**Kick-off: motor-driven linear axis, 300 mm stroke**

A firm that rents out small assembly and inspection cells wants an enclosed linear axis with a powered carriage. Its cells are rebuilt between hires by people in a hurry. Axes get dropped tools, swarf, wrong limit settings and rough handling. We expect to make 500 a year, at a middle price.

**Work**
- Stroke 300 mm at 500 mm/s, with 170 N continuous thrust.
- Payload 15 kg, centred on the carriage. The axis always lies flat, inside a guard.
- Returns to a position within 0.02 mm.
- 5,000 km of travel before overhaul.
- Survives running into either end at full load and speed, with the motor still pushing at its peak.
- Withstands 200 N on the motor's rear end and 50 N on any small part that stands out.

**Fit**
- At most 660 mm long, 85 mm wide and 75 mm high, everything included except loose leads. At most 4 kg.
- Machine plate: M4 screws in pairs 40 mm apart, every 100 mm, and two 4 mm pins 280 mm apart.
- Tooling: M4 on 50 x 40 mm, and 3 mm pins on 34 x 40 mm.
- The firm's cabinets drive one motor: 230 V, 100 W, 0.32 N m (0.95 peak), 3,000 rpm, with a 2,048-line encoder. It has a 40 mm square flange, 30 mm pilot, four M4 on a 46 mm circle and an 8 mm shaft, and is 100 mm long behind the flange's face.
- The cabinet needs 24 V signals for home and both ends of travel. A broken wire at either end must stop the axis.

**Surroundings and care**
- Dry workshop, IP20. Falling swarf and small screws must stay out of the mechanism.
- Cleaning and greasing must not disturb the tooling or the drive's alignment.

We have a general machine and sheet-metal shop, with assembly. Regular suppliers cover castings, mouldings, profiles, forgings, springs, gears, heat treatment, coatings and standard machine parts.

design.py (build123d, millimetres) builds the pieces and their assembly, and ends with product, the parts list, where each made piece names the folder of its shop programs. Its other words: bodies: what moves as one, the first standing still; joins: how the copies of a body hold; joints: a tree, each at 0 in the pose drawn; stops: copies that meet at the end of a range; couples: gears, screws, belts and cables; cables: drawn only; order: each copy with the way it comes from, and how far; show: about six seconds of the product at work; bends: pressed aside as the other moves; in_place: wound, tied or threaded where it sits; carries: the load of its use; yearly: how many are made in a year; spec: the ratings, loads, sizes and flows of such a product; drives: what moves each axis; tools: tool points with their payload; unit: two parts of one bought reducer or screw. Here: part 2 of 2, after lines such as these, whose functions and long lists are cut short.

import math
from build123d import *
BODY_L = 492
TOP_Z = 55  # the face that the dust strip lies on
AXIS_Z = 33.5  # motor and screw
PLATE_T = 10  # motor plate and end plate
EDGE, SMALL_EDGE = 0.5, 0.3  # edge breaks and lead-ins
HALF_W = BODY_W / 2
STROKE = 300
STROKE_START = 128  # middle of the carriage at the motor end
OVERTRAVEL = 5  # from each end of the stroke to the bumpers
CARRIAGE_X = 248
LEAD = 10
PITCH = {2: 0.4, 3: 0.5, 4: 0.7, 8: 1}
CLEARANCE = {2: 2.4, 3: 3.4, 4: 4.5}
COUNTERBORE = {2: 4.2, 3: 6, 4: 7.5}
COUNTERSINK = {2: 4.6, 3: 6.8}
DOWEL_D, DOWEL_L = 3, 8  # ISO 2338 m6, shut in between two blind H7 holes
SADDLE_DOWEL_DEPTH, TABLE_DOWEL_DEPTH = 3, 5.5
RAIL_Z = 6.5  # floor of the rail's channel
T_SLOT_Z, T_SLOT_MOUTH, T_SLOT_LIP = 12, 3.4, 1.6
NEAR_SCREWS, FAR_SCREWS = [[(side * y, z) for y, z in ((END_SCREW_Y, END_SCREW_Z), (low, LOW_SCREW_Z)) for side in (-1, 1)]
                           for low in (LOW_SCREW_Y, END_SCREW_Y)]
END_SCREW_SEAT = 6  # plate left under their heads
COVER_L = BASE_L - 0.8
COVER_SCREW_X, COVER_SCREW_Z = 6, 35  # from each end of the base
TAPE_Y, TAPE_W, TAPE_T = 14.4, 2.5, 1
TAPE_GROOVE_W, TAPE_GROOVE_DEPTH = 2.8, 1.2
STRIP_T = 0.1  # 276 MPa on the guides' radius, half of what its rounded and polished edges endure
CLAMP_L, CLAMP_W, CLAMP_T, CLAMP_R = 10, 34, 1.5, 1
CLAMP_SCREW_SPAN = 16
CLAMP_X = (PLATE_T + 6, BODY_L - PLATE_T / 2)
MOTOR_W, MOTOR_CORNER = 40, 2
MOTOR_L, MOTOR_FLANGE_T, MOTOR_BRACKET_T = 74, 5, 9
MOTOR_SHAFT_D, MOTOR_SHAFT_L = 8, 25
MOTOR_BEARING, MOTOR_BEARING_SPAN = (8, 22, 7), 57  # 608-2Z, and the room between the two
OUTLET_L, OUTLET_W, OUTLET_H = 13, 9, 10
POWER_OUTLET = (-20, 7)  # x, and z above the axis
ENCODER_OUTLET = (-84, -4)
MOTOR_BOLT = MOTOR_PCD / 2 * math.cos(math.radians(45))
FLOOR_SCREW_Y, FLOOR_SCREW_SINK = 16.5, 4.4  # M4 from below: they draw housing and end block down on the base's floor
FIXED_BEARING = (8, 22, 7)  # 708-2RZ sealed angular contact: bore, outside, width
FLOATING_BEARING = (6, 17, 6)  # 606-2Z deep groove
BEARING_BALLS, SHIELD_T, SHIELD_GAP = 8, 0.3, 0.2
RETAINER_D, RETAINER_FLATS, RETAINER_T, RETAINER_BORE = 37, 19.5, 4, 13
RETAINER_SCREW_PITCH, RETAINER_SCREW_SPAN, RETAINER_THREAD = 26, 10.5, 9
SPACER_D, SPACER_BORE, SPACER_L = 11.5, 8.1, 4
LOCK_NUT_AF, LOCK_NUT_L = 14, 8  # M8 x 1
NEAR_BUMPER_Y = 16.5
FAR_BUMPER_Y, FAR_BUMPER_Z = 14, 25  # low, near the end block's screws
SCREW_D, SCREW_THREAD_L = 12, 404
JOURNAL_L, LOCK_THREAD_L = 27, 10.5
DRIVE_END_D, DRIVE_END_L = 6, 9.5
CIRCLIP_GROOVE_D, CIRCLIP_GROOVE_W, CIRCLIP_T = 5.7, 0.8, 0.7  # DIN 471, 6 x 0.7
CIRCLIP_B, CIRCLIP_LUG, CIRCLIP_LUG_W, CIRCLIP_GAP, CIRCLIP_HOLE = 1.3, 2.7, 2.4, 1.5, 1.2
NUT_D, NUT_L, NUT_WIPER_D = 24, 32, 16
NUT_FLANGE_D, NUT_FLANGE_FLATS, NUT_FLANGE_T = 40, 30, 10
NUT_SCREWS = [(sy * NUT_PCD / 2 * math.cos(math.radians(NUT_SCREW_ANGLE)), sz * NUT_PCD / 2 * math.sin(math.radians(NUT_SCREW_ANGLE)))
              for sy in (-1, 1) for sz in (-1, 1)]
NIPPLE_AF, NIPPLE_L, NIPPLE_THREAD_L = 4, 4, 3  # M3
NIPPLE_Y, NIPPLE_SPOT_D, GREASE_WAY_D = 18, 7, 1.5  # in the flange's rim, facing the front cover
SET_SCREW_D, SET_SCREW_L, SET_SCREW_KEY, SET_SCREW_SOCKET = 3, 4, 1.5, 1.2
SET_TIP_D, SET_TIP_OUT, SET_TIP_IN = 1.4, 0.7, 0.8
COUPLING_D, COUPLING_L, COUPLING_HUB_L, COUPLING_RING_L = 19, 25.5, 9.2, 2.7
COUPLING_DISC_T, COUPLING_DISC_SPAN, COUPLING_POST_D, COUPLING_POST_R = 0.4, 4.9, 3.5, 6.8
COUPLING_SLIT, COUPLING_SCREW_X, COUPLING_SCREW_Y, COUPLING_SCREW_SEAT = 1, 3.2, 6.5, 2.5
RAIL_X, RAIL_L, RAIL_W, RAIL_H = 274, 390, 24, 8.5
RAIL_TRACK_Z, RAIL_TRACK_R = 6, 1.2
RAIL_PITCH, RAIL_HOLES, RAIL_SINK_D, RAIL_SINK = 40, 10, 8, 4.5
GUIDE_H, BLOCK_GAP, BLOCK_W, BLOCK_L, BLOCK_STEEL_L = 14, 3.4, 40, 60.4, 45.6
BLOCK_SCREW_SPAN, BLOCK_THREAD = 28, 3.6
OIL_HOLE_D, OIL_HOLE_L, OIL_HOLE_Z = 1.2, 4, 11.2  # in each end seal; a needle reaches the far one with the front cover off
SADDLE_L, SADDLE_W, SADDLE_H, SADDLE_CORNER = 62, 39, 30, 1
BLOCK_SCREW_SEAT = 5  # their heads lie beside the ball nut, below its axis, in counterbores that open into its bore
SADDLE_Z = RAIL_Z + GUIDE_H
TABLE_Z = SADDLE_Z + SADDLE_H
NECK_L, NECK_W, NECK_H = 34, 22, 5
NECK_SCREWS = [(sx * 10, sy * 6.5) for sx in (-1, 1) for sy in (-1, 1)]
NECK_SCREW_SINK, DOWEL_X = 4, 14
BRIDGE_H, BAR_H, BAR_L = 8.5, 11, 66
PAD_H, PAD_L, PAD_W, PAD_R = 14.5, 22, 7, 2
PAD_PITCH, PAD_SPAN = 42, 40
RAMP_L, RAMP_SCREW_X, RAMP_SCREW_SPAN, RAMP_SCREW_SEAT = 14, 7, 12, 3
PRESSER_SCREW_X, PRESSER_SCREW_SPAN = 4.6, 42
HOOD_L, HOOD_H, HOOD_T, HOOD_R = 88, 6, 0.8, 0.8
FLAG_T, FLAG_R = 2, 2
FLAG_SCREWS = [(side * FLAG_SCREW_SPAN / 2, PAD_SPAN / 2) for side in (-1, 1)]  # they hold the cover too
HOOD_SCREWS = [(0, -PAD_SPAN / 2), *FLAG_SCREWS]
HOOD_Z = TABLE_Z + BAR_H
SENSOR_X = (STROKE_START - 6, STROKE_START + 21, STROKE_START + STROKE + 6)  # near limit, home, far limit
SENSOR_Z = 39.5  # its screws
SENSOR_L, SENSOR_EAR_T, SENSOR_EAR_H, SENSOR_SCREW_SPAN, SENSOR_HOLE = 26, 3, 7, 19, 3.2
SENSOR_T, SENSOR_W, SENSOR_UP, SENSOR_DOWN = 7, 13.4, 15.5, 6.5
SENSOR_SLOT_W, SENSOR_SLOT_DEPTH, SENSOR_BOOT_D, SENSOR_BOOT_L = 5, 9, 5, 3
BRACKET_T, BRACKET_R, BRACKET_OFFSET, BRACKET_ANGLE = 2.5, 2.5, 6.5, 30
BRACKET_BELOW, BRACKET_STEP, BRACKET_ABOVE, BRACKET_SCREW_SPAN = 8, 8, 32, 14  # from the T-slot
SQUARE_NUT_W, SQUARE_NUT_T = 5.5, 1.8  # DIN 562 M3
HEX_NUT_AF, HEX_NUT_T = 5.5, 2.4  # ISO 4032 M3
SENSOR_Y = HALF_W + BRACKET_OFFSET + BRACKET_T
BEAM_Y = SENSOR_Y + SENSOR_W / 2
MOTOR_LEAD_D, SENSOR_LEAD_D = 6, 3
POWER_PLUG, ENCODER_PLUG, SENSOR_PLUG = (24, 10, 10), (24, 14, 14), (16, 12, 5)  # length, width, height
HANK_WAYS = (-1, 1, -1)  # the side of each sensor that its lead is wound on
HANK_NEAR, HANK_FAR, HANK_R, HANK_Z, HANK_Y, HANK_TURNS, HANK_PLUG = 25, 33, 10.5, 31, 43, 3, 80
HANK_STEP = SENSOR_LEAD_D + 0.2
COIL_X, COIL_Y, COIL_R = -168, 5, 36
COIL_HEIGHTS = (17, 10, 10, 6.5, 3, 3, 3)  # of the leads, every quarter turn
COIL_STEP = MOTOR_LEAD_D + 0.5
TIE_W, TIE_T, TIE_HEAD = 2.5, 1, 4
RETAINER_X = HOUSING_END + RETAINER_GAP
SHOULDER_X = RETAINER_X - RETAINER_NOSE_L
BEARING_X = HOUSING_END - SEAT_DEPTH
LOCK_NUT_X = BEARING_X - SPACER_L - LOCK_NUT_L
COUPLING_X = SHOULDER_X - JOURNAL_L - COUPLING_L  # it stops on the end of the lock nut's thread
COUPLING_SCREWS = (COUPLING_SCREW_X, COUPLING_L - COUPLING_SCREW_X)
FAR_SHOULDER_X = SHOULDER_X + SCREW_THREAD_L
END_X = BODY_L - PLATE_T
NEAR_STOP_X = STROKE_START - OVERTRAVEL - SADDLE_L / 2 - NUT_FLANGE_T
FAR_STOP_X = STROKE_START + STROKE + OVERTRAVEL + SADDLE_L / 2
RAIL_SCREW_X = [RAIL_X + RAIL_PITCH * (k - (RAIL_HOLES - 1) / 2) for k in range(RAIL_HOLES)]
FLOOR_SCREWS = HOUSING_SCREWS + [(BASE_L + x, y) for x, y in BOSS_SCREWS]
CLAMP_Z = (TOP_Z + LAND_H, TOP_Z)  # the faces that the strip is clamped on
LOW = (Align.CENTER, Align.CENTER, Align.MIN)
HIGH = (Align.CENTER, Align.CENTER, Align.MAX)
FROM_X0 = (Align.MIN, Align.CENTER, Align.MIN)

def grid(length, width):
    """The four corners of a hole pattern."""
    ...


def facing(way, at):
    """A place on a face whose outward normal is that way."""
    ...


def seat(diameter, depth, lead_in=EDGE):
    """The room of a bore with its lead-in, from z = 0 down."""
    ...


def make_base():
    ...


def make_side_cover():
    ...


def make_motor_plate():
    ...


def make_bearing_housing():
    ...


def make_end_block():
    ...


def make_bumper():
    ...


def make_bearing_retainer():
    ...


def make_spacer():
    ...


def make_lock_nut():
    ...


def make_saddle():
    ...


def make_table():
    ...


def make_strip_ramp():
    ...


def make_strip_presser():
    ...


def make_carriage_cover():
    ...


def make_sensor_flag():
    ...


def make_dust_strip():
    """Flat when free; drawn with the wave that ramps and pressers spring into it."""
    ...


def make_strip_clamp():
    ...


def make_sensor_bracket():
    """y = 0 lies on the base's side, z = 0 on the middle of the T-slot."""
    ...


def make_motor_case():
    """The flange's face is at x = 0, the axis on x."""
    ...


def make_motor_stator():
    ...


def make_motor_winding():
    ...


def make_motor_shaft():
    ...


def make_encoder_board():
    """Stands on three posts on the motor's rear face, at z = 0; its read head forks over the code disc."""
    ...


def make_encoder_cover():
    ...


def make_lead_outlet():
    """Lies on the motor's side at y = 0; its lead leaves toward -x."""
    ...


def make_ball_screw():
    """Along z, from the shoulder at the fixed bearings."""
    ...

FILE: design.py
def make_ball_nut():
    """Along x; the flange seats at x = 0."""
    with BuildPart() as nut:
        with BuildSketch(Plane.YZ):
            Circle(NUT_FLANGE_D / 2)
            Rectangle(NUT_FLANGE_D, NUT_FLANGE_FLATS, mode=Mode.INTERSECT)
            with Locations(*NUT_SCREWS):
                Circle(CLEARANCE[4] / 2, mode=Mode.SUBTRACT)
        extrude(amount=-NUT_FLANGE_T)
        with Locations(facing("+X", (0, 0, 0))):
            Cylinder(NUT_D / 2 - 0.01, NUT_L, align=LOW)
        chamfer(nut.faces().sort_by(Axis.X)[-1].edges(), 0.8)
        with Locations(facing("+X", (NUT_L, 0, 0)), facing("-X", (-NUT_FLANGE_T, 0, 0))):
            CounterBoreHole(SCREW_D / 2 + 0.2, NUT_WIPER_D / 2, 1)
        with Locations(facing("-Y", (-NUT_FLANGE_T / 2, -NIPPLE_Y, 0))):
            Cylinder(NIPPLE_SPOT_D / 2, NIPPLE_L, align=LOW, mode=Mode.SUBTRACT)
            CounterBoreHole(GREASE_WAY_D / 2, 3 / 2, NIPPLE_THREAD_L + 1, NIPPLE_Y)
    return nut.part


def rail_section(play):
    with BuildSketch(mode=Mode.PRIVATE) as section:
        Rectangle(RAIL_W + 2 * play, RAIL_H + play, align=(Align.CENTER, Align.MIN))
        chamfer(section.vertices(), 0.4)
        with Locations((-RAIL_W / 2, RAIL_TRACK_Z), (RAIL_W / 2, RAIL_TRACK_Z)):  # ball tracks
            Circle(RAIL_TRACK_R - play, mode=Mode.SUBTRACT)
    return section.sketch


def make_rail():
    with BuildPart() as rail:
        with BuildSketch(Plane.YZ):
            add(rail_section(0))
        extrude(amount=RAIL_L / 2, both=True)
        with Locations(*[(x - RAIL_X, 0, RAIL_H) for x in RAIL_SCREW_X]):
            CounterBoreHole(CLEARANCE[4] / 2, RAIL_SINK_D / 2, RAIL_SINK)
    return rail.part


def make_guide_block():
    with BuildPart() as block:
        with Locations((0, 0, BLOCK_GAP)):
            Box(BLOCK_STEEL_L, BLOCK_W, GUIDE_H - BLOCK_GAP, align=LOW)
            chamfer(block.edges().filter_by(Axis.X), 0.3)
            Box(BLOCK_L, BLOCK_W - 1, GUIDE_H - BLOCK_GAP - 0.4, align=LOW)  # end caps and seals
        with BuildSketch(Plane.YZ):
            add(rail_section(0.05))
        extrude(amount=BLOCK_L / 2, both=True, mode=Mode.SUBTRACT)
        with Locations(*[(x, y, GUIDE_H) for x, y in grid(BLOCK_SCREW_SPAN, BLOCK_SCREW_SPAN)]):
            Hole(3 / 2, BLOCK_THREAD)
        with Locations(facing("-X", (-BLOCK_L / 2, 0, OIL_HOLE_Z)), facing("+X", (BLOCK_L / 2, 0, OIL_HOLE_Z))):
            Hole(OIL_HOLE_D / 2, OIL_HOLE_L)
    return block.part


def bearing_ring(sizes, outer, balls=False, shields=False):
    """One ring of a ball bearing, on z = 0."""
    bore, outside, width = sizes
    track, ball = (bore + outside) / 4, 0.14 * (outside - bore)
    land = 0.75 * ball
    with BuildPart() as ring:
        with BuildSketch(Plane.XZ) as section:
            start, end = (track + land, outside / 2) if outer else (bore / 2, track - land)
            with Locations((start, 0)):
                Rectangle(end - start, width, align=(Align.MIN, Align.MIN))
            chamfer(section.vertices().group_by(Axis.X)[-1 if outer else 0], SMALL_EDGE)
            with Locations((track, width / 2)):
                Circle(ball - 0.1 if balls else ball + 0.02, mode=Mode.SUBTRACT)
            if shields:
                with Locations((track + SHIELD_GAP, 2 * SHIELD_T), (track + SHIELD_GAP, width - 2 * SHIELD_T)):
                    Rectangle(2 * land, SHIELD_T)
        revolve(axis=Axis.Z)
        if balls:
            with Locations((0, 0, width / 2)):
                with PolarLocations(track, BEARING_BALLS, 180 / BEARING_BALLS):
                    Sphere(ball, rotation=(0, 0, 90))
    return ring.part


def make_fixed_bearing_outer():
    return bearing_ring(FIXED_BEARING, outer=True, balls=True, shields=True)


def make_fixed_bearing_inner():
    return bearing_ring(FIXED_BEARING, outer=False)


def make_floating_bearing_outer():
    return bearing_ring(FLOATING_BEARING, outer=True, shields=True)


def make_floating_bearing_inner():
    return bearing_ring(FLOATING_BEARING, outer=False, balls=True)


def make_motor_bearing_outer():
    return bearing_ring(MOTOR_BEARING, outer=True, balls=True, shields=True)


def make_motor_bearing_inner():
    return bearing_ring(MOTOR_BEARING, outer=False)


def make_circlip():
    inner, across = CIRCLIP_GROOVE_D / 2, CIRCLIP_GAP / 2 + CIRCLIP_LUG_W / 2
    down = math.sqrt((inner + CIRCLIP_LUG - CIRCLIP_HOLE) ** 2 - across**2)
    with BuildPart() as ring:
        with BuildSketch():
            with Locations((0, 0.2 * CIRCLIP_B)):
                Circle(inner + 0.8 * CIRCLIP_B)
            with Locations((-across, -0.6 * inner), (across, -0.6 * inner)):
                Rectangle(CIRCLIP_LUG_W, inner + CIRCLIP_LUG, align=(Align.CENTER, Align.MAX))
            Circle(inner + CIRCLIP_LUG, mode=Mode.INTERSECT)
            Circle(inner, mode=Mode.SUBTRACT)
            Rectangle(CIRCLIP_GAP, inner + 2 * CIRCLIP_LUG, align=(Align.CENTER, Align.MAX), mode=Mode.SUBTRACT)
            with Locations((-across, -down), (across, -down)):
                Circle(CIRCLIP_HOLE / 2, mode=Mode.SUBTRACT)
        extrude(amount=CIRCLIP_T)
    return ring.part


def make_coupling():
    """Along x: two slit hubs and a ring between them; each of the two disc packs is bolted to a hub and, crosswise, to the ring."""
    disc_bore = MOTOR_SHAFT_D + 2 * EDGE
    with BuildPart() as coupling:
        for way, x, bore, posts in (("-X", 0, MOTOR_SHAFT_D, -45), ("+X", COUPLING_L, DRIVE_END_D, 45)):
            with Locations(facing(way, (x, 0, 0))):
                Cylinder(COUPLING_D / 2, COUPLING_HUB_L, align=HIGH)
                with PolarLocations(COUPLING_POST_R, 2, posts):
                    Cylinder(COUPLING_POST_D / 2, (COUPLING_L - COUPLING_DISC_SPAN) / 2, align=HIGH)
                add(seat(bore, COUPLING_HUB_L, SMALL_EDGE), mode=Mode.SUBTRACT)
                Box(COUPLING_SLIT, COUPLING_D / 2, COUPLING_HUB_L, align=(Align.CENTER, Align.MIN, Align.MAX), mode=Mode.SUBTRACT)
        with Locations(facing("+X", (COUPLING_L / 2, 0, 0))):
            Cylinder(COUPLING_D / 2, COUPLING_RING_L)
            with Locations((0, 0, -COUPLING_DISC_SPAN / 2), (0, 0, COUPLING_DISC_SPAN / 2)):
                Cylinder(COUPLING_D / 2 - EDGE, COUPLING_DISC_T)
            with PolarLocations(COUPLING_POST_R, 2, -45):
                Cylinder(COUPLING_POST_D / 2, COUPLING_DISC_SPAN)
            Cylinder(disc_bore / 2, COUPLING_DISC_SPAN + COUPLING_DISC_T, mode=Mode.SUBTRACT)
        with Locations(*[(x, COUPLING_SCREW_Y, COUPLING_D / 2) for x in COUPLING_SCREWS]):
            Hole(2 / 2)
            CounterBoreHole(CLEARANCE[2] / 2, COUNTERBORE[2] / 2, COUPLING_D / 2 - COUPLING_SCREW_SEAT, COUPLING_D / 2)
    return coupling.part


def make_grease_nipple():
    with BuildPart() as nipple:
        with BuildSketch():
            RegularPolygon(NIPPLE_AF / 2, 6, major_radius=False)
        extrude(amount=NIPPLE_L / 2)
        Cylinder(3 / 2, NIPPLE_L, align=LOW)
        fillet(nipple.faces().sort_by(Axis.Z)[-1].edges(), 0.8)
        Cylinder(3 / 2, NIPPLE_THREAD_L, align=HIGH)
        Hole(0.5)
    return nipple.part


def make_magnetic_tape():
    with BuildPart() as tape:
        Box(COVER_L, TAPE_W, TAPE_T, align=LOW)
    return tape.part


# ---------------------------------------------------------------- Bought: sensors and plugs

def make_sensor():
    """Slotted light sensor, T type; it seats on y = 0, with its screws at z = 0."""
    with BuildPart() as sensor:
        with Locations((0, 0, -SENSOR_DOWN)):
            Box(SENSOR_T, SENSOR_W, SENSOR_UP + SENSOR_DOWN, align=(Align.CENTER, Align.MIN, Align.MIN))
        with Locations((0, SENSOR_W / 2, SENSOR_UP)):
            Box(SENSOR_T, SENSOR_SLOT_W, SENSOR_SLOT_DEPTH, align=HIGH, mode=Mode.SUBTRACT)
        chamfer(sensor.edges().group_by(Axis.Z)[-1], 0.6)
        with BuildSketch(Plane.XZ):
            SlotOverall(SENSOR_L, SENSOR_EAR_H)
            with GridLocations(SENSOR_SCREW_SPAN, 1, 2, 1):
                Circle(SENSOR_HOLE / 2, mode=Mode.SUBTRACT)
        extrude(amount=-SENSOR_EAR_T)
        with Locations((0, SENSOR_W / 2, -SENSOR_DOWN)):
            Cylinder(SENSOR_BOOT_D / 2, SENSOR_BOOT_L, align=HIGH)
    return sensor.part


def plug(sizes, columns, rows):
    """A keyed and latched crimp plug lying on z = 0; its lead enters at x = 0."""
    length, width, height = sizes
    with BuildPart() as shell:
        Box(length, width, height, align=FROM_X0)
        chamfer(shell.edges().filter_by(Axis.X).group_by(Axis.Z)[-1].sort_by(Axis.Y)[0], 0.8)  # the key
        with BuildSketch(Plane.XZ):  # the latch
            Polygon((0.3 * length, height), (0.9 * length, height), (0.7 * length, height + 2), (0.3 * length, height + 2), align=None)
        extrude(amount=1.5, both=True)
        with Locations(facing("+X", (length, 0, height / 2))):
            with GridLocations((height - 1.5) / rows, (width - 1.5) / columns, rows, columns):
                Hole(0.35 * (width - 1.5) / columns, length / 3)
    return shell.part


def make_power_plug():
    return plug(POWER_PLUG, 2, 2)


def make_encoder_plug():
    return plug(ENCODER_PLUG, 3, 3)


def make_sensor_plug():
    return plug(SENSOR_PLUG, 4, 1)


def make_hank_tie():
    """A cable tie drawn shut round the turns of a hank, which run along x; its tail is cut off."""
    width, corner = HANK_TURNS * HANK_STEP, 0.45 * SENSOR_LEAD_D
    with BuildPart() as strap:
        with BuildSketch(Plane.YZ):
            RectangleRounded(width + 2 * TIE_T, HANK_STEP + 2 * TIE_T, corner + TIE_T)
            with Locations((0, HANK_STEP / 2)):
                Rectangle(TIE_HEAD, TIE_HEAD - TIE_T, align=(Align.CENTER, Align.MIN))
            RectangleRounded(width, HANK_STEP, corner, mode=Mode.SUBTRACT)
        extrude(amount=TIE_W / 2, both=True)
    return strap.part


# ---------------------------------------------------------------- Bought: fasteners

HEADS = {  # diameter, height, key
    "ISO4762": {2: (3.8, 2, 1.5), 3: (5.5, 3, 2.5), 4: (7, 4, 3)},
    "ISO7380": {3: (5.7, 1.65, 2)},
    "ISO7045": {2: (4, 1.6, 2)},
    "ISO10642": {2: (4.48, 1.24, 1.3), 3: (6.72, 1.86, 2)},
}


def screw(standard, d, length):
    """The face that bears, or the top of a countersunk head, is at z = 0, the shank points to -z."""
    head_d, head_h, key = HEADS[standard][d]
    top = 0 if standard == "ISO10642" else head_h
    with BuildPart() as part:
        Cylinder(d / 2, length, align=HIGH)
        chamfer(part.faces().sort_by(Axis.Z)[0].edges(), 0.12 * d)
        if standard == "ISO10642":
            Cone(d / 2, head_d / 2, head_h, align=HIGH)
        elif standard == "ISO7380":
            with BuildSketch(Plane.XZ):
                with BuildLine():
                    Polyline((0.2 * head_d, head_h), (0, head_h), (0, 0), (head_d / 2, 0), (head_d / 2, 0.15 * head_h))
                    RadiusArc((0.2 * head_d, head_h), (head_d / 2, 0.15 * head_h), 0.6 * head_d)
                make_face()
            revolve(axis=Axis.Z)
        else:
            Cylinder(head_d / 2, head_h, align=LOW)
            fillet(part.faces().sort_by(Axis.Z)[-1].edges(), head_h * (0.55 if standard == "ISO7045" else 0.1))
        with BuildSketch(Plane.XY.offset(top)):
            if standard == "ISO7045":
                Rectangle(key, key / 4)
                Rectangle(key / 4, key)
            else:
                RegularPolygon(key / 2, 6, major_radius=False)
        extrude(amount=-0.55 * head_h, mode=Mode.SUBTRACT)
    return part.part


SCREWS = {  # all go in with medium thread locker
    "Rail screw": ("ISO4762", 4, 10),
    "Block screw": ("ISO4762", 3, 8),
    "Nut screw": ("ISO4762", 4, 16),
    "Housing screw": ("ISO4762", 4, 12),
    "Retainer screw": ("ISO10642", 3, 12),
    "Plate screw": ("ISO4762", 3, 12),
    "Motor screw": ("ISO4762", 4, 12),
    "Coupling screw": ("ISO4762", 2, 8),
    "Cover screw": ("ISO10642", 3, 10),
    "Table screw": ("ISO4762", 4, 10),
    "Ramp screw": ("ISO4762", 3, 8),
    "Clamp screw": ("ISO7380", 3, 8),
    "Presser screw": ("ISO10642", 2, 5),
    "Flag screw": ("ISO10642", 2, 8),
    "Carriage cover screw": ("ISO7045", 2, 6),
    "Bracket screw": ("ISO7380", 3, 6),
    "Sensor screw": ("ISO7380", 3, 8),
}


def make_screw(name):
    return screw(*SCREWS[name])


def make_set_screw():
    """The end of its brass tip is at z = 0."""
    with BuildPart() as body:
        with Locations((0, 0, SET_TIP_OUT)):
            Cylinder(SET_SCREW_D / 2, SET_SCREW_L - SET_TIP_OUT, align=LOW)
            chamfer(body.edges().filter_by(GeomType.CIRCLE), SMALL_EDGE)
            Cylinder(SET_TIP_D / 2, SET_TIP_IN, align=LOW, mode=Mode.SUBTRACT)
        with BuildSketch(Plane.XY.offset(SET_SCREW_L)):
            RegularPolygon(SET_SCREW_KEY / 2, 6, major_radius=False)
        extrude(amount=-SET_SCREW_SOCKET, mode=Mode.SUBTRACT)
    return body.part


def make_set_screw_tip():
    with BuildPart() as tip:
        Cylinder(SET_TIP_D / 2, SET_TIP_OUT + SET_TIP_IN, align=LOW)
        chamfer(tip.edges().sort_by(Axis.Z)[0], 0.1)
    return tip.part


def make_dowel():
    with BuildPart() as dowel:
        Cylinder(DOWEL_D / 2, DOWEL_L, align=LOW)
        chamfer(dowel.edges().filter_by(GeomType.CIRCLE), 0.3)
    return dowel.part


def make_hex_nut():
    with BuildPart() as nut:
        with BuildSketch():
            RegularPolygon(HEX_NUT_AF / 2, 6, major_radius=False)
            Circle(3 / 2, mode=Mode.SUBTRACT)
        extrude(amount=HEX_NUT_T)
    return nut.part


def make_square_nut():
    with BuildPart() as nut:
        Box(SQUARE_NUT_W, SQUARE_NUT_W, SQUARE_NUT_T, align=HIGH)
        Hole(3 / 2)
    return nut.part


# ---------------------------------------------------------------- Leads

OUTLET_Y = MOTOR_W / 2 + OUTLET_W / 2
POWER_PLUG_AT = (COIL_X + 50, COIL_Y - COIL_R - 24, 0)
ENCODER_PLUG_AT = (COIL_X + 50, COIL_Y - COIL_R - 6, 0)
SENSOR_PLUG_Y = HANK_Y - HANK_TURNS * HANK_STEP


def point(x, y, z, dx, dy, dz):
    return ["frame", [round(v, 2) for v in (x, y, z)], [round(v, 3) for v in (dx, dy, dz)]]


def motor_lead(outlet, lead_in, radius, plug_at, plug_size):
    """From its outlet back along the motor, down, and round a coil to its plug."""
    route = [point(outlet[0] - OUTLET_L / 2 + 2, OUTLET_Y, AXIS_Z + outlet[1], -1, 0, 0), *lead_in]
    for quarter, z in enumerate(COIL_HEIGHTS):
        a = math.radians(90 + 90 * quarter)
        route.append(point(COIL_X + radius * math.cos(a), COIL_Y + radius * math.sin(a), z, -math.sin(a), math.cos(a), 0))
    return route + [point(plug_at[0], plug_at[1], plug_size[2] / 2, 1, 0, 0)]


def sensor_lead(x, way):
    """Down from the sensor, round a hank beside it, and down to its plug."""
    low, high = HANK_Z - HANK_R, HANK_Z + HANK_R
    route = [point(x, BEAM_Y, SENSOR_Z - SENSOR_DOWN - SENSOR_BOOT_L, 0, 0, -1), point(x + way * 10, BEAM_Y + 1, low, way, 0.15, 0)]
    loop = [(HANK_FAR, low, 1, 0), (HANK_FAR + HANK_R, HANK_Z, 0, 1), (HANK_FAR, high, -1, 0),
            (HANK_NEAR, high, -1, 0), (HANK_NEAR - HANK_R, HANK_Z, 0, -1), (HANK_NEAR, low, 1, 0)]
    for k in range(len(loop) * HANK_TURNS + 1):
        along, z, dx, dz = loop[k % len(loop)]
        route.append(point(x + way * along, HANK_Y + (SENSOR_PLUG_Y - HANK_Y) * k / (len(loop) * HANK_TURNS), z, way * dx, 0, dz))
    return route + [point(x + way * HANK_PLUG, SENSOR_PLUG_Y + 2, SENSOR_PLUG[2] / 2, way, 0, 0)]


if __name__ == "__main__":
    SIDES = (-1, 1)
    carriage = Pos(CARRIAGE_X, 0, 0)
    on_table = Pos(CARRIAGE_X, 0, TABLE_Z)
    ends = (Rot(0, 0, 180), Rot(0, 0, 0))
    nut_x = CARRIAGE_X - SADDLE_L / 2
    on_coupling = facing("-Y", (COUPLING_X, 0, AXIS_Z))
    on_lock_thread = Pos(LOCK_NUT_X + LOCK_NUT_L / 2, 0, AXIS_Z + FIXED_BEARING[0] / 2)
    sunk = {d: (COUNTERSINK[d] - HEADS["ISO10642"][d][0]) / 2 for d in COUNTERSINK}
    fastener = {name: make_screw(name) for name in SCREWS}
    side_cover, tape, bumper, clamp = make_side_cover(), make_magnetic_tape(), make_bumper(), make_strip_clamp()
    fixed_outer, fixed_inner = make_fixed_bearing_outer(), make_fixed_bearing_inner()
    motor_outer, motor_inner = make_motor_bearing_outer(), make_motor_bearing_inner()
    motor_bearings = [facing(way, ((end * MOTOR_BEARING_SPAN - MOTOR_L) / 2, 0, AXIS_Z)) for way, end in (("-X", -1), ("+X", 1))]
    ramp, presser, dowel = make_strip_ramp(), make_strip_presser(), make_dowel()
    bracket, sensor, square_nut, hex_nut = make_sensor_bracket(), make_sensor(), make_square_nut(), make_hex_nut()
    outlet, sensor_plug, hank_tie = make_lead_outlet(), make_sensor_plug(), make_hank_tie()

    assembly = Compound(children=[
        Pos(PLATE_T, 0, 0) * make_base(),  # Base-1
        *[Pos(BODY_L / 2, 0, 0) * turn * side_cover for turn in ends],  # Side cover
        *[Pos(BODY_L / 2, side * TAPE_Y, TOP_Z - TAPE_GROOVE_DEPTH) * tape for side in SIDES],  # Magnetic tape
        *[facing(way, (x, side * (HALF_W - sunk[3]), COVER_SCREW_Z)) * fastener["Cover screw"] for way, side in (("-Y", -1), ("+Y", 1)) for x in (PLATE_T + COVER_SCREW_X, END_X - COVER_SCREW_X)],  # Cover screw
        Pos(0, 0, 0) * make_motor_plate(),  # Motor plate-1
        Pos(END_X, 0, 0) * make_end_block(),  # End block-1
        *[facing(way, (x, y, z)) * fastener["Plate screw"] for way, x, screws in (("-X", PLATE_T - END_SCREW_SEAT, NEAR_SCREWS), ("+X", END_X + END_SCREW_SEAT, FAR_SCREWS)) for y, z in screws],  # Plate screw
        Pos(PLATE_T, 0, 0) * make_bearing_housing(),  # Bearing housing-1
        *[facing("-Z", (PLATE_T + x, y, FLOOR_SCREW_SINK)) * fastener["Housing screw"] for x, y in FLOOR_SCREWS],  # Housing screw
        *[facing("-X", (NEAR_STOP_X, side * NEAR_BUMPER_Y, AXIS_Z)) * bumper for side in SIDES],  # Bumper
        *[facing("+X", (FAR_STOP_X, side * FAR_BUMPER_Y, FAR_BUMPER_Z)) * bumper for side in SIDES],  # Bumper
        Pos(RAIL_X, 0, RAIL_Z) * make_rail(),  # Rail-1
        *[Pos(x, 0, RAIL_Z + RAIL_H - RAIL_SINK) * fastener["Rail screw"] for x in RAIL_SCREW_X],  # Rail screw
        Pos(0, 0, AXIS_Z) * make_motor_case(),  # Motor case-1
        Pos(-MOTOR_L / 2, 0, AXIS_Z) * make_motor_stator(),  # Motor stator-1
        Pos(-MOTOR_L / 2, 0, AXIS_Z) * make_motor_winding(),  # Motor winding-1
        *[place * motor_outer for place in motor_bearings],  # Motor bearing outer ring
        *[place * motor_inner for place in motor_bearings],  # Motor bearing inner ring
        facing("-X", (-MOTOR_L, 0, AXIS_Z)) * make_encoder_board(),  # Encoder board-1
        Pos(-MOTOR_L, 0, AXIS_Z) * make_encoder_cover(),  # Encoder cover-1
        *[Pos(x, MOTOR_W / 2, AXIS_Z + z) * outlet for x, z in (POWER_OUTLET, ENCODER_OUTLET)],  # Lead outlet
        Pos(0, 0, AXIS_Z) * make_motor_shaft(),  # Motor shaft-1
        *[facing("-X", (-MOTOR_FLANGE_T, y, AXIS_Z + z)) * fastener["Motor screw"] for y, z in grid(2 * MOTOR_BOLT, 2 * MOTOR_BOLT)],  # Motor screw
        on_coupling * make_coupling(),  # Coupling-1
        *[on_coupling * Pos(x, COUPLING_SCREW_Y, COUPLING_SCREW_SEAT) * fastener["Coupling screw"] for x in COUPLING_SCREWS],  # Coupling screw
        facing("+X", (SHOULDER_X, 0, AXIS_Z)) * make_ball_screw(),  # Ball screw-1
        *[facing("+X", (BEARING_X + k * FIXED_BEARING[2], 0, AXIS_Z)) * fixed_outer for k in range(2)],  # Fixed bearing outer ring
        *[facing("+X", (BEARING_X + k * FIXED_BEARING[2], 0, AXIS_Z)) * fixed_inner for k in range(2)],  # Fixed bearing inner ring
        facing("+X", (RETAINER_X, 0, AXIS_Z)) * make_bearing_retainer(),  # Bearing retainer-1
        *[facing("+X", (RETAINER_X + RETAINER_T - sunk[3], y, AXIS_Z + z)) * fastener["Retainer screw"] for z, y in grid(RETAINER_SCREW_PITCH, RETAINER_SCREW_SPAN)],  # Retainer screw
        facing("+X", (BEARING_X - SPACER_L, 0, AXIS_Z)) * make_spacer(),  # Spacer-1
        facing("+X", (LOCK_NUT_X, 0, AXIS_Z)) * Rot(0, 0, 90) * make_lock_nut(),  # Lock nut-1
        on_lock_thread * make_set_screw(),  # Set screw-1
        on_lock_thread * make_set_screw_tip(),  # Set screw tip-1
        facing("+X", (FAR_SHOULDER_X, 0, AXIS_Z)) * make_floating_bearing_outer(),  # Floating bearing outer ring-1
        facing("+X", (FAR_SHOULDER_X, 0, AXIS_Z)) * make_floating_bearing_inner(),  # Floating bearing inner ring-1
        facing("+X", (FAR_SHOULDER_X + FLOATING_BEARING[2], 0, AXIS_Z)) * make_circlip(),  # Circlip-1
        Pos(CARRIAGE_X, 0, RAIL_Z) * make_guide_block(),  # Guide block-1
        Pos(CARRIAGE_X, 0, SADDLE_Z) * make_saddle(),  # Saddle-1
        *[carriage * Pos(x, y, SADDLE_Z + BLOCK_SCREW_SEAT) * fastener["Block screw"] for x, y in grid(BLOCK_SCREW_SPAN, BLOCK_SCREW_SPAN)],  # Block screw
        Pos(nut_x, 0, AXIS_Z) * make_ball_nut(),  # Ball nut-1
        *[facing("-X", (nut_x - NUT_FLANGE_T, y, AXIS_Z + z)) * fastener["Nut screw"] for y, z in NUT_SCREWS],  # Nut screw
        facing("-Y", (nut_x - NUT_FLANGE_T / 2, -NIPPLE_Y, AXIS_Z)) * make_grease_nipple(),  # Grease nipple-1
        *[on_table * Pos(side * DOWEL_X, 0, -SADDLE_DOWEL_DEPTH) * dowel for side in SIDES],  # Dowel
        on_table * make_table(),  # Table-1
        *[on_table * Pos(x, y, BRIDGE_H - NECK_SCREW_SINK) * fastener["Table screw"] for x, y in NECK_SCREWS],  # Table screw
        *[on_table * turn * Pos(NECK_L / 2, 0, 0) * ramp for turn in ends],  # Strip ramp
        *[on_table * Pos(x, y, RAMP_SCREW_SEAT) * fastener["Ramp screw"] for x, y in grid(NECK_L + 2 * RAMP_SCREW_X, RAMP_SCREW_SPAN)],  # Ramp screw
        Pos(CARRIAGE_X, 0, TOP_Z) * make_dust_strip(),  # Dust strip-1
        *[Pos(x, 0, z + STRIP_T) * clamp for x, z in zip(CLAMP_X, CLAMP_Z)],  # Strip clamp
        *[Pos(x, side * CLAMP_SCREW_SPAN / 2, z + STRIP_T + CLAMP_T) * fastener["Clamp screw"] for x, z in zip(CLAMP_X, CLAMP_Z) for side in SIDES],  # Clamp screw
        *[on_table * turn * Pos(BAR_L / 2, 0, BRIDGE_H) * presser for turn in ends],  # Strip presser
        *[on_table * Pos(x, y, BAR_H - sunk[2]) * fastener["Presser screw"] for x, y in grid(BAR_L + 2 * PRESSER_SCREW_X, PRESSER_SCREW_SPAN)],  # Presser screw
        Pos(CARRIAGE_X, 0, HOOD_Z) * make_carriage_cover(),  # Carriage cover-1
        Pos(CARRIAGE_X, 0, HOOD_Z + HOOD_T) * make_sensor_flag(),  # Sensor flag-1
        carriage * Pos(*HOOD_SCREWS[0], HOOD_Z + HOOD_T) * fastener["Carriage cover screw"],  # Carriage cover screw-1
        *[carriage * Pos(x, y, HOOD_Z + HOOD_T + FLAG_T - sunk[2]) * fastener["Flag screw"] for x, y in FLAG_SCREWS],  # Flag screw
        *[Pos(x, HALF_W, T_SLOT_Z) * bracket for x in SENSOR_X],  # Sensor bracket
        *[facing("+Y", (x + side * BRACKET_SCREW_SPAN / 2, HALF_W - T_SLOT_LIP, T_SLOT_Z)) * square_nut for x in SENSOR_X for side in SIDES],  # Square nut
        *[facing("+Y", (x + side * BRACKET_SCREW_SPAN / 2, HALF_W + BRACKET_T, T_SLOT_Z)) * fastener["Bracket screw"] for x in SENSOR_X for side in SIDES],  # Bracket screw
        *[Pos(x, SENSOR_Y, SENSOR_Z) * sensor for x in SENSOR_X],  # Sensor
        *[facing("+Y", (x + side * SENSOR_SCREW_SPAN / 2, SENSOR_Y + SENSOR_EAR_T, SENSOR_Z)) * fastener["Sensor screw"] for x in SENSOR_X for side in SIDES],  # Sensor screw
        *[facing("-Y", (x + side * SENSOR_SCREW_SPAN / 2, SENSOR_Y - BRACKET_T, SENSOR_Z)) * hex_nut for x in SENSOR_X for side in SIDES],  # Sensor nut
        *[Pos(x + way * HANK_PLUG, SENSOR_PLUG_Y + 2, 0) * ends[way > 0] * sensor_plug for x, way in zip(SENSOR_X, HANK_WAYS)],  # Sensor plug
        *[Pos(x + way * (HANK_NEAR + HANK_FAR) / 2, (HANK_Y + SENSOR_PLUG_Y) / 2 + HANK_STEP / 12, HANK_Z + HANK_R) * hank_tie for x, way in zip(SENSOR_X, HANK_WAYS)],  # Hank tie
        Pos(*POWER_PLUG_AT) * make_power_plug(),  # Power plug-1
        Pos(*ENCODER_PLUG_AT) * make_encoder_plug(),  # Encoder plug-1
    ])


def copies(name, first, last=None):
    """Names of the copies 1 to first, or first to last."""
    return [f"{name}-{k}" for k in (range(first, last + 1) if last else range(1, first + 1))]


def made(folder, material, finish, **more):
    return {"folder": folder, "material": material, "finish": finish, **more}


def bought(name, material, finish, grams, **more):
    return {"bought": name, "material": material, "finish": finish, "grams": grams, **more}


def thread(male, d, start, end, pitch=None):
    return {"male": male, "d": d, "pitch": pitch or PITCH[d], "from": list(start), "to": list(end)}


def put(names, way, travel):
    return {"put": [names] if isinstance(names, str) else names, "from": list(way), "travel": travel}


UP, DOWN, NEAR, FAR, FRONT, BACK = (0, 0, 1), (0, 0, -1), (-1, 0, 0), (1, 0, 0), (0, -1, 0), (0, 1, 0)
MOTOR = "AC servo motor 40 mm frame, 230 V 100 W, 0.32 N m, 3000 rpm, with 2048-line encoder"

BALL_SCREW = f"ball screw and flanged nut 12 x 10, C7, preloaded, thread {SCREW_THREAD_L} long, ends machined, 3.9 kN"
GUIDE = "profile rail and carriage miniature 12 wide, long, 390 long, 5.1 kN"
FIXED = "angular contact ball bearing 708-2RZ, 8 x 22 x 7, sealed, greased for life, matched pair with light preload"
FLOATING = "deep groove ball bearing 606-2Z, 6 x 17 x 6"
SET_SCREW = "set screw with brass tip M3 x 4, socket 1.5"
ANODISED = "clear anodised aluminium"
BRIGHT_SCREWS = ("Motor screw", "Cover screw", "Clamp screw", "Carriage cover screw", "Flag screw", "Presser screw")

product = {
    "name": "Strip-sealed ball-screw axis, size 50, stroke 300",
    "yearly": 500,
    "pieces": {
        "Base": made("base", "aluminium 6063-T6", ANODISED),
        "Side cover": made("side_cover", "aluminium 6063-T6", ANODISED),
        "Motor plate": made("motor_plate", "aluminium 6061-T6", ANODISED),
        "Bearing housing": made("bearing_housing", "aluminium 6061-T6", ANODISED),
        "End block": made("end_block", "aluminium 6061-T6", ANODISED),
        "Saddle": made("saddle", "aluminium 6061-T6", ANODISED),
        "Table": made("table", "aluminium 6061-T6", ANODISED),
        "Bearing retainer": made("bearing_retainer", "steel C45", "blackened steel"),
        "Spacer": made("spacer", "steel C45", "blackened steel"),
        "Lock nut": made("lock_nut", "steel C45", "blackened steel"),
        "Bumper": made("bumper", "TPU", "#c8a040 plastic"),
        "Strip ramp": made("strip_ramp", "acetal (POM)", "white plastic"),
        "Strip presser": made("strip_presser", "acetal (POM)", "black plastic"),
        "Carriage cover": made("carriage_cover", "stainless steel 304", "stainless steel"),
        "Sensor flag": made("sensor_flag", "stainless steel 304", "stainless steel"),
        "Dust strip": made("dust_strip", "stainless spring steel 301", "grey steel", flexible=True),
        "Strip clamp": made("strip_clamp", "stainless steel 304", "stainless steel"),
        "Sensor bracket": made("sensor_bracket", "mild steel S235", "blackened steel"),
        "Motor case": bought(MOTOR, "aluminium", "#a9abad paint", 115),
        "Motor stator": bought(MOTOR, "electrical steel", "grey steel", 165),
        "Motor winding": bought(MOTOR, "copper", "copper", 60),
        "Motor bearing outer ring": bought(MOTOR, "bearing steel", "ground steel", 8),
        "Motor bearing inner ring": bought(MOTOR, "bearing steel", "ground steel", 4),
        "Encoder board": bought(MOTOR, "FR4", "#1f6b3a plastic", 5),
        "Encoder cover": bought(MOTOR, "PBT-GF30", "black plastic", 17),
        "Lead outlet": bought(MOTOR, "PBT-GF30", "black plastic", 2),
        "Motor shaft": bought(MOTOR, "steel", "bright steel", 115),
        "Ball screw": bought(BALL_SCREW, "bearing steel", "bright steel", 330, threads=[
            thread(True, 8, (0, 0, -JOURNAL_L), (0, 0, LOCK_THREAD_L - JOURNAL_L))]),
        "Ball nut": bought(BALL_SCREW, "bearing steel", "grey steel", 145, threads=[
            thread(False, 3, (-NUT_FLANGE_T / 2, -NIPPLE_Y, 0), (-NUT_FLANGE_T / 2, NIPPLE_THREAD_L + 1 - NIPPLE_Y, 0))]),
        "Rail": bought(GUIDE, "bearing steel", "ground steel", 580),
        "Guide block": bought(GUIDE, "bearing steel", "ground steel", 103, threads=[
            thread(False, 3, (x, y, GUIDE_H), (x, y, GUIDE_H - BLOCK_THREAD)) for x, y in grid(BLOCK_SCREW_SPAN, BLOCK_SCREW_SPAN)]),
        "Fixed bearing outer ring": bought(FIXED, "bearing steel", "ground steel", 8),
        "Fixed bearing inner ring": bought(FIXED, "bearing steel", "ground steel", 4),
        "Floating bearing outer ring": bought(FLOATING, "bearing steel", "ground steel", 3.5),
        "Floating bearing inner ring": bought(FLOATING, "bearing steel", "ground steel", 2.5),
        "Circlip": bought("shaft circlip DIN 471 6 x 0.7, groove 5.7 x 0.8", "spring steel", "blackened spring steel", 0.143, flexible=True),
        "Coupling": bought("double disc coupling 19 x 25.5, clamp hubs, bores 8 and 6, 1.5 N m", "aluminium", "aluminium", 14, threads=[
            thread(False, 2, (x, COUPLING_SCREW_Y, -COUPLING_SLIT / 2), (x, COUPLING_SCREW_Y, -COUPLING_SCREW_Y)) for x in COUPLING_SCREWS]),
        "Set screw": bought(SET_SCREW, "steel, 45H", "blackened steel", 0.12, threads=[thread(True, SET_SCREW_D, (0, 0, SET_TIP_OUT), (0, 0, SET_SCREW_L))]),
        "Set screw tip": bought(SET_SCREW, "brass", "brass", 0.02),
        "Grease nipple": bought("grease nipple M3, straight", "brass", "brass", 0.4, threads=[thread(True, 3, (0, 0, 0), (0, 0, -NIPPLE_THREAD_L))]),
        "Magnetic tape": bought("magnetic tape 2.5 x 1, self-adhesive, cut to length", "bonded ferrite", "#2b2624 plastic", 5),
        "Sensor": bought("slotted optical sensor, T type, 5 mm slot, 24 V 15 mA, NPN, with lead", "PBT", "black plastic", 4),
        "Sensor plug": bought("crimp plug 4 poles, pitch 2.5, keyed, 3 A", "PA6", "black plastic", 1),
        "Power plug": bought("crimp plug 4 poles, pitch 4.2, keyed, 600 V 9 A", "PA6", "white plastic", 3),
        "Encoder plug": bought("crimp plug 9 poles, pitch 4.2, keyed", "PA6", "white plastic", 5),
        "Hank tie": bought("cable tie 2.5 x 100, nylon, 80 N, black", "PA6", "black plastic", 0.1, flexible=True),
        "Square nut": bought("square nut DIN 562 M3", "steel", "zinc steel", 0.3, threads=[thread(False, 3, (0, 0, 0), (0, 0, -SQUARE_NUT_T))]),
        "Sensor nut": {"bought": "ISO4032 M3", "finish": "blackened steel"},
        "Dowel": {"bought": f"ISO2338 {DOWEL_D}x{DOWEL_L}"},
        **{name: {"bought": f"{standard} M{d}x{length}", "finish": "stainless steel" if name in BRIGHT_SCREWS else "blackened steel"}
           for name, (standard, d, length) in SCREWS.items()},
    },
    "bodies": {
        "frame": ["Base-1"],
        "screw": ["Ball screw-1", "Motor shaft-1", *copies("Motor bearing inner ring", 2), "Coupling-1", *copies("Coupling screw", 2), *copies("Fixed bearing inner ring", 2),
                  "Spacer-1", "Lock nut-1", "Set screw-1", "Set screw tip-1", "Floating bearing inner ring-1", "Circlip-1"],
        "carriage": ["Guide block-1", "Saddle-1", *copies("Block screw", 4), "Ball nut-1", *copies("Nut screw", 4), "Grease nipple-1",
                     *copies("Dowel", 2), "Table-1", *copies("Table screw", 4), *copies("Strip ramp", 2), *copies("Ramp screw", 4),
                     *copies("Strip presser", 2), *copies("Presser screw", 4), "Carriage cover-1", "Sensor flag-1",
                     "Carriage cover screw-1", *copies("Flag screw", 2)],
    },
    "joins": [
        *[[f"Magnetic tape-{k}", f"Side cover-{k}", "glue"] for k in (1, 2)],
        *[[name, "Bearing housing-1", "press"] for name in copies("Bumper", 2)],
        *[[name, "End block-1", "press"] for name in copies("Bumper", 3, 4)],
        ["Fixed bearing outer ring-1", "Bearing housing-1", "press"],
        ["Floating bearing inner ring-1", "Ball screw-1", "press"],
        ["Coupling-1", "Motor shaft-1", "clamp"],
        ["Coupling-1", "Ball screw-1", "clamp"],
    ],
    "joints": [
        {"name": "stroke", "type": "slide", "on": "frame", "moves": "carriage", "at": [CARRIAGE_X, 0, SADDLE_Z], "axis": [1, 0, 0],
         "range": [STROKE_START - OVERTRAVEL - CARRIAGE_X, STROKE_START + STROKE + OVERTRAVEL - CARRIAGE_X]},
        {"name": "screw", "type": "hinge", "on": "frame", "moves": "screw", "at": [SHOULDER_X - FIXED_BEARING[2], 0, AXIS_Z], "axis": [1, 0, 0]},
    ],
    "stops": [
        {"joint": "stroke", "at": STROKE_START - OVERTRAVEL - CARRIAGE_X, "between": ["Ball nut-1", "Bumper-1"]},
        {"joint": "stroke", "at": STROKE_START + STROKE + OVERTRAVEL - CARRIAGE_X, "between": ["Saddle-1", "Bumper-3"]},
    ],
    "couples": [{"follows": "screw", "drive": "stroke", "ratio": -360 / LEAD, "between": ["Ball screw-1", "Ball nut-1"], "unit": True}],
    # 0.32 N m (0.95 at peak) on a lead of 10 at 85%; 3000 rpm
    "drives": [{"joint": "stroke", "by": ["Motor stator-1", "Motor shaft-1"], "rated": 170, "peak": 505, "speed": 500, "brake": False}],
    "tools": [{"on": "Table-1", "at": [CARRIAGE_X, 0, TABLE_Z + PAD_H], "payload_kg": 15}],
    # Only ramps and pressers touch the strip: its wave travels with them and clears the table and its screws.
    "bends": [["Dust strip-1", name] for name in (*copies("Strip ramp", 2), "Table-1", *copies("Table screw", 4), *copies("Strip presser", 2))],
    # Supply rails, all from the user's cabinet, which holds the breaker, the drive, its contactor and the stop button that cuts it:
    #   230 V three-phase from the servo drive, 1.1 A, 3.3 A peak: motor, by the power lead (U, V, W and earth, 4 x 0.75 mm2, 9 A plug)
    #   5 V from the drive's encoder port, 0.2 A: encoder, by the shielded encoder lead (5 V, 0 V, A, B and Z pairs, shield)
    #   24 V control supply, 3 x 15 mA: near limit, home and far limit, each by its own lead to the drive's NOT, HOME and POT input
    # The limits conduct while lit, so a broken lead stops the axis. They trip 1 beyond the stroke and stay dark up to the bumpers.
    # The earth core bonds the motor's case; the base is bonded to the machine by its bare mounting threads.
    # There is no fan and no brake: the axis is for lying use, inside the machine's guard.
    # The leads lie wound up as delivered; in use they are unwound and clamped to the machine
    "cables": [
        {"d": MOTOR_LEAD_D, "finish": "black rubber", "through": motor_lead(POWER_OUTLET, [point(-85, 33, AXIS_Z + 7, -1, 0.25, -0.1)], COIL_R + COIL_STEP, POWER_PLUG_AT, POWER_PLUG)},
        {"d": MOTOR_LEAD_D, "finish": "black rubber", "through": motor_lead(ENCODER_OUTLET, [], COIL_R, ENCODER_PLUG_AT, ENCODER_PLUG)},
        *[{"d": SENSOR_LEAD_D, "finish": "black rubber", "through": sensor_lead(x, way)} for x, way in zip(SENSOR_X, HANK_WAYS)],
    ],
    "order": [
        {"put": ["Base-1"]},
        put("Rail-1", UP, 40),  # against the datum shoulder
        put(copies("Rail screw", RAIL_HOLES), UP, 30),
        put("Guide block-1", FAR, 290),
        put(copies("Square nut", 6), FAR, 400),
        put("Saddle-1", UP, 30),  # its shoulder against the block's reference side
        put(copies("Block screw", 4), UP, 40),
        put(copies("Dowel", 2), UP, 20),
        put(["Ball screw-1", "Ball nut-1"], NEAR, 280),
        put(copies("Nut screw", 4), NEAR, 25),  # only run in, so that the nut still floats
        put("Grease nipple-1", FRONT, 15),
        {"group": "fixed support", "steps": [
            {"put": ["Bearing housing-1"]},
            put(["Fixed bearing outer ring-1", "Fixed bearing inner ring-1"], FAR, 30),
            put(["Fixed bearing outer ring-2", "Fixed bearing inner ring-2"], FAR, 30),
            put("Bearing retainer-1", FAR, 20),
            put(copies("Retainer screw", 4), FAR, 20),
            put(copies("Bumper", 2), FAR, 20)]},
        put("@fixed support", NEAR, 90),  # its key against the datum shoulder
        put(copies("Housing screw", 4), DOWN, 20),
        put("Spacer-1", NEAR, 60),
        put("Lock nut-1", NEAR, 55),  # 2.5 N m by socket, against a key in the screw's far end
        put(["Set screw-1", "Set screw tip-1"], UP, 25),
        put(["Floating bearing outer ring-1", "Floating bearing inner ring-1"], FAR, 25),
        put("Circlip-1", FAR, 15),
        {"group": "far support", "steps": [{"put": ["End block-1"]}, put(copies("Bumper", 3, 4), NEAR, 20)]},
        put("@far support", FAR, 30),
        put(copies("Housing screw", 5, 6), DOWN, 20),
        put(copies("Plate screw", 5, 8), FAR, 25),
        # Now the carriage is run to the motor end, and a straight key tightens the nut's screws through the housing's four access holes
        put("Coupling-1", NEAR, 45),
        put("Motor plate-1", NEAR, 20),
        put(copies("Plate screw", 4), NEAR, 25),
        put(["Motor case-1", "Motor stator-1", "Motor winding-1", "Motor shaft-1", *copies("Motor bearing outer ring", 2),
             *copies("Motor bearing inner ring", 2), "Encoder board-1", "Encoder cover-1", *copies("Lead outlet", 2)], NEAR, 40),
        {"put": copies("Motor screw", 2, 2) + copies("Motor screw", 4, 4), "path": [[-14, 0, 0], [0, 0, 20]]},
        {"put": ["Motor screw-1"], "path": [[-14, 0, 0], [0, -20, 0]]},
        {"put": ["Motor screw-3"], "path": [[-14, 0, 0], [0, 20, 0]]},
        put(copies("Coupling screw", 2), FRONT, 35),
        *[step for k, way in ((1, FRONT), (2, BACK)) for step in (
            {"group": f"cover {k}", "steps": [{"put": [f"Side cover-{k}"]}, put(f"Magnetic tape-{k}", UP, 10)]},
            put(f"@cover {k}", way, 25))],
        put(copies("Cover screw", 2), FRONT, 15),
        put(copies("Cover screw", 3, 4), BACK, 15),
        put("Table-1", UP, 20),
        put(copies("Table screw", 4), UP, 25),
        put(copies("Strip ramp", 2), UP, 20),
        put(copies("Ramp screw", 4), UP, 25),
        put("Dust strip-1", UP, 20),
        put("Strip clamp-1", UP, 10),
        put(copies("Clamp screw", 2), UP, 15),
        put(copies("Strip presser", 2), UP, 15),  # they form the wave while the strip's far end is still free
        put(copies("Presser screw", 4), UP, 15),
        put("Strip clamp-2", UP, 10),  # after one whole stroke, with the strip smoothed toward this end until it arches 0.5 to 1 over the ramps
        put(copies("Clamp screw", 3, 4), UP, 15),
        put("Carriage cover-1", UP, 15),
        put("Sensor flag-1", UP, 25),
        put(["Carriage cover screw-1", *copies("Flag screw", 2)], UP, 15),
        *[step for k in (1, 2, 3) for step in (
            {"group": f"sensor {k}", "steps": [
                {"put": [f"Sensor bracket-{k}"]},
                put(f"Sensor-{k}", BACK, 20),
                put(copies("Sensor screw", 2 * k - 1, 2 * k), BACK, 20),
                put(copies("Sensor nut", 2 * k - 1, 2 * k), FRONT, 10)]},
            put(f"@sensor {k}", BACK, 25))],
        put(copies("Bracket screw", 6), BACK, 20),
        put([*copies("Sensor plug", 3), "Power plug-1", "Encoder plug-1"], UP, 20),  # they come crimped on their leads
        {"put": copies("Hank tie", 3), "in_place": "tied"},
    ],
    "show": [
        {"move": {"stroke": STROKE_START - CARRIAGE_X}, "seconds": 1.2},
        {"move": {"stroke": STROKE_START + STROKE - CARRIAGE_X}, "seconds": 1.8},
        {"move": {"stroke": STROKE_START + STROKE * 2 / 3 - CARRIAGE_X}, "seconds": 0.9},
        {"move": {"stroke": SENSOR_X[1] - CARRIAGE_X}, "seconds": 1.2},
        {"move": {"stroke": 0}, "seconds": 0.9},
    ],
    "carries": [{"on": ["Table-1"], "newtons": 150}],
    "spec": {
        "grams": 3300,
        "volts": 230, "watts": 100, "ip": 20,
        "work": [{"drive": "screw", "by": "motor", "out": "stroke", "travel": STROKE, "newtons": 170, "rated": 320}],
        "loads": [  # peak thrust at the payload, an overrun into the far bumpers, and knocks on what stands out
            {"on": "Table-1", "newtons": 505, "way": [1, 0, 0], "at": [CARRIAGE_X + PAD_PITCH / 2, PAD_SPAN / 2, TABLE_Z + PAD_H]},
            {"on": "End block-1", "newtons": 2600, "way": [1, 0, 0], "at": [END_X, 0, FAR_BUMPER_Z]},
            {"on": "Sensor flag-1", "newtons": 50, "way": [0, 0, -1], "at": [CARRIAGE_X, BEAM_Y, HOOD_Z + HOOD_T]},
            {"on": "Sensor-2", "newtons": 50, "way": [0, 1, 0], "at": [SENSOR_X[1], SENSOR_Y, SENSOR_Z + SENSOR_UP]},
            {"on": "Motor case-1", "newtons": 200, "way": [0, 0, -1], "at": [-MOTOR_L, 0, AXIS_Z + MOTOR_W / 2]},
        ],
    },
}
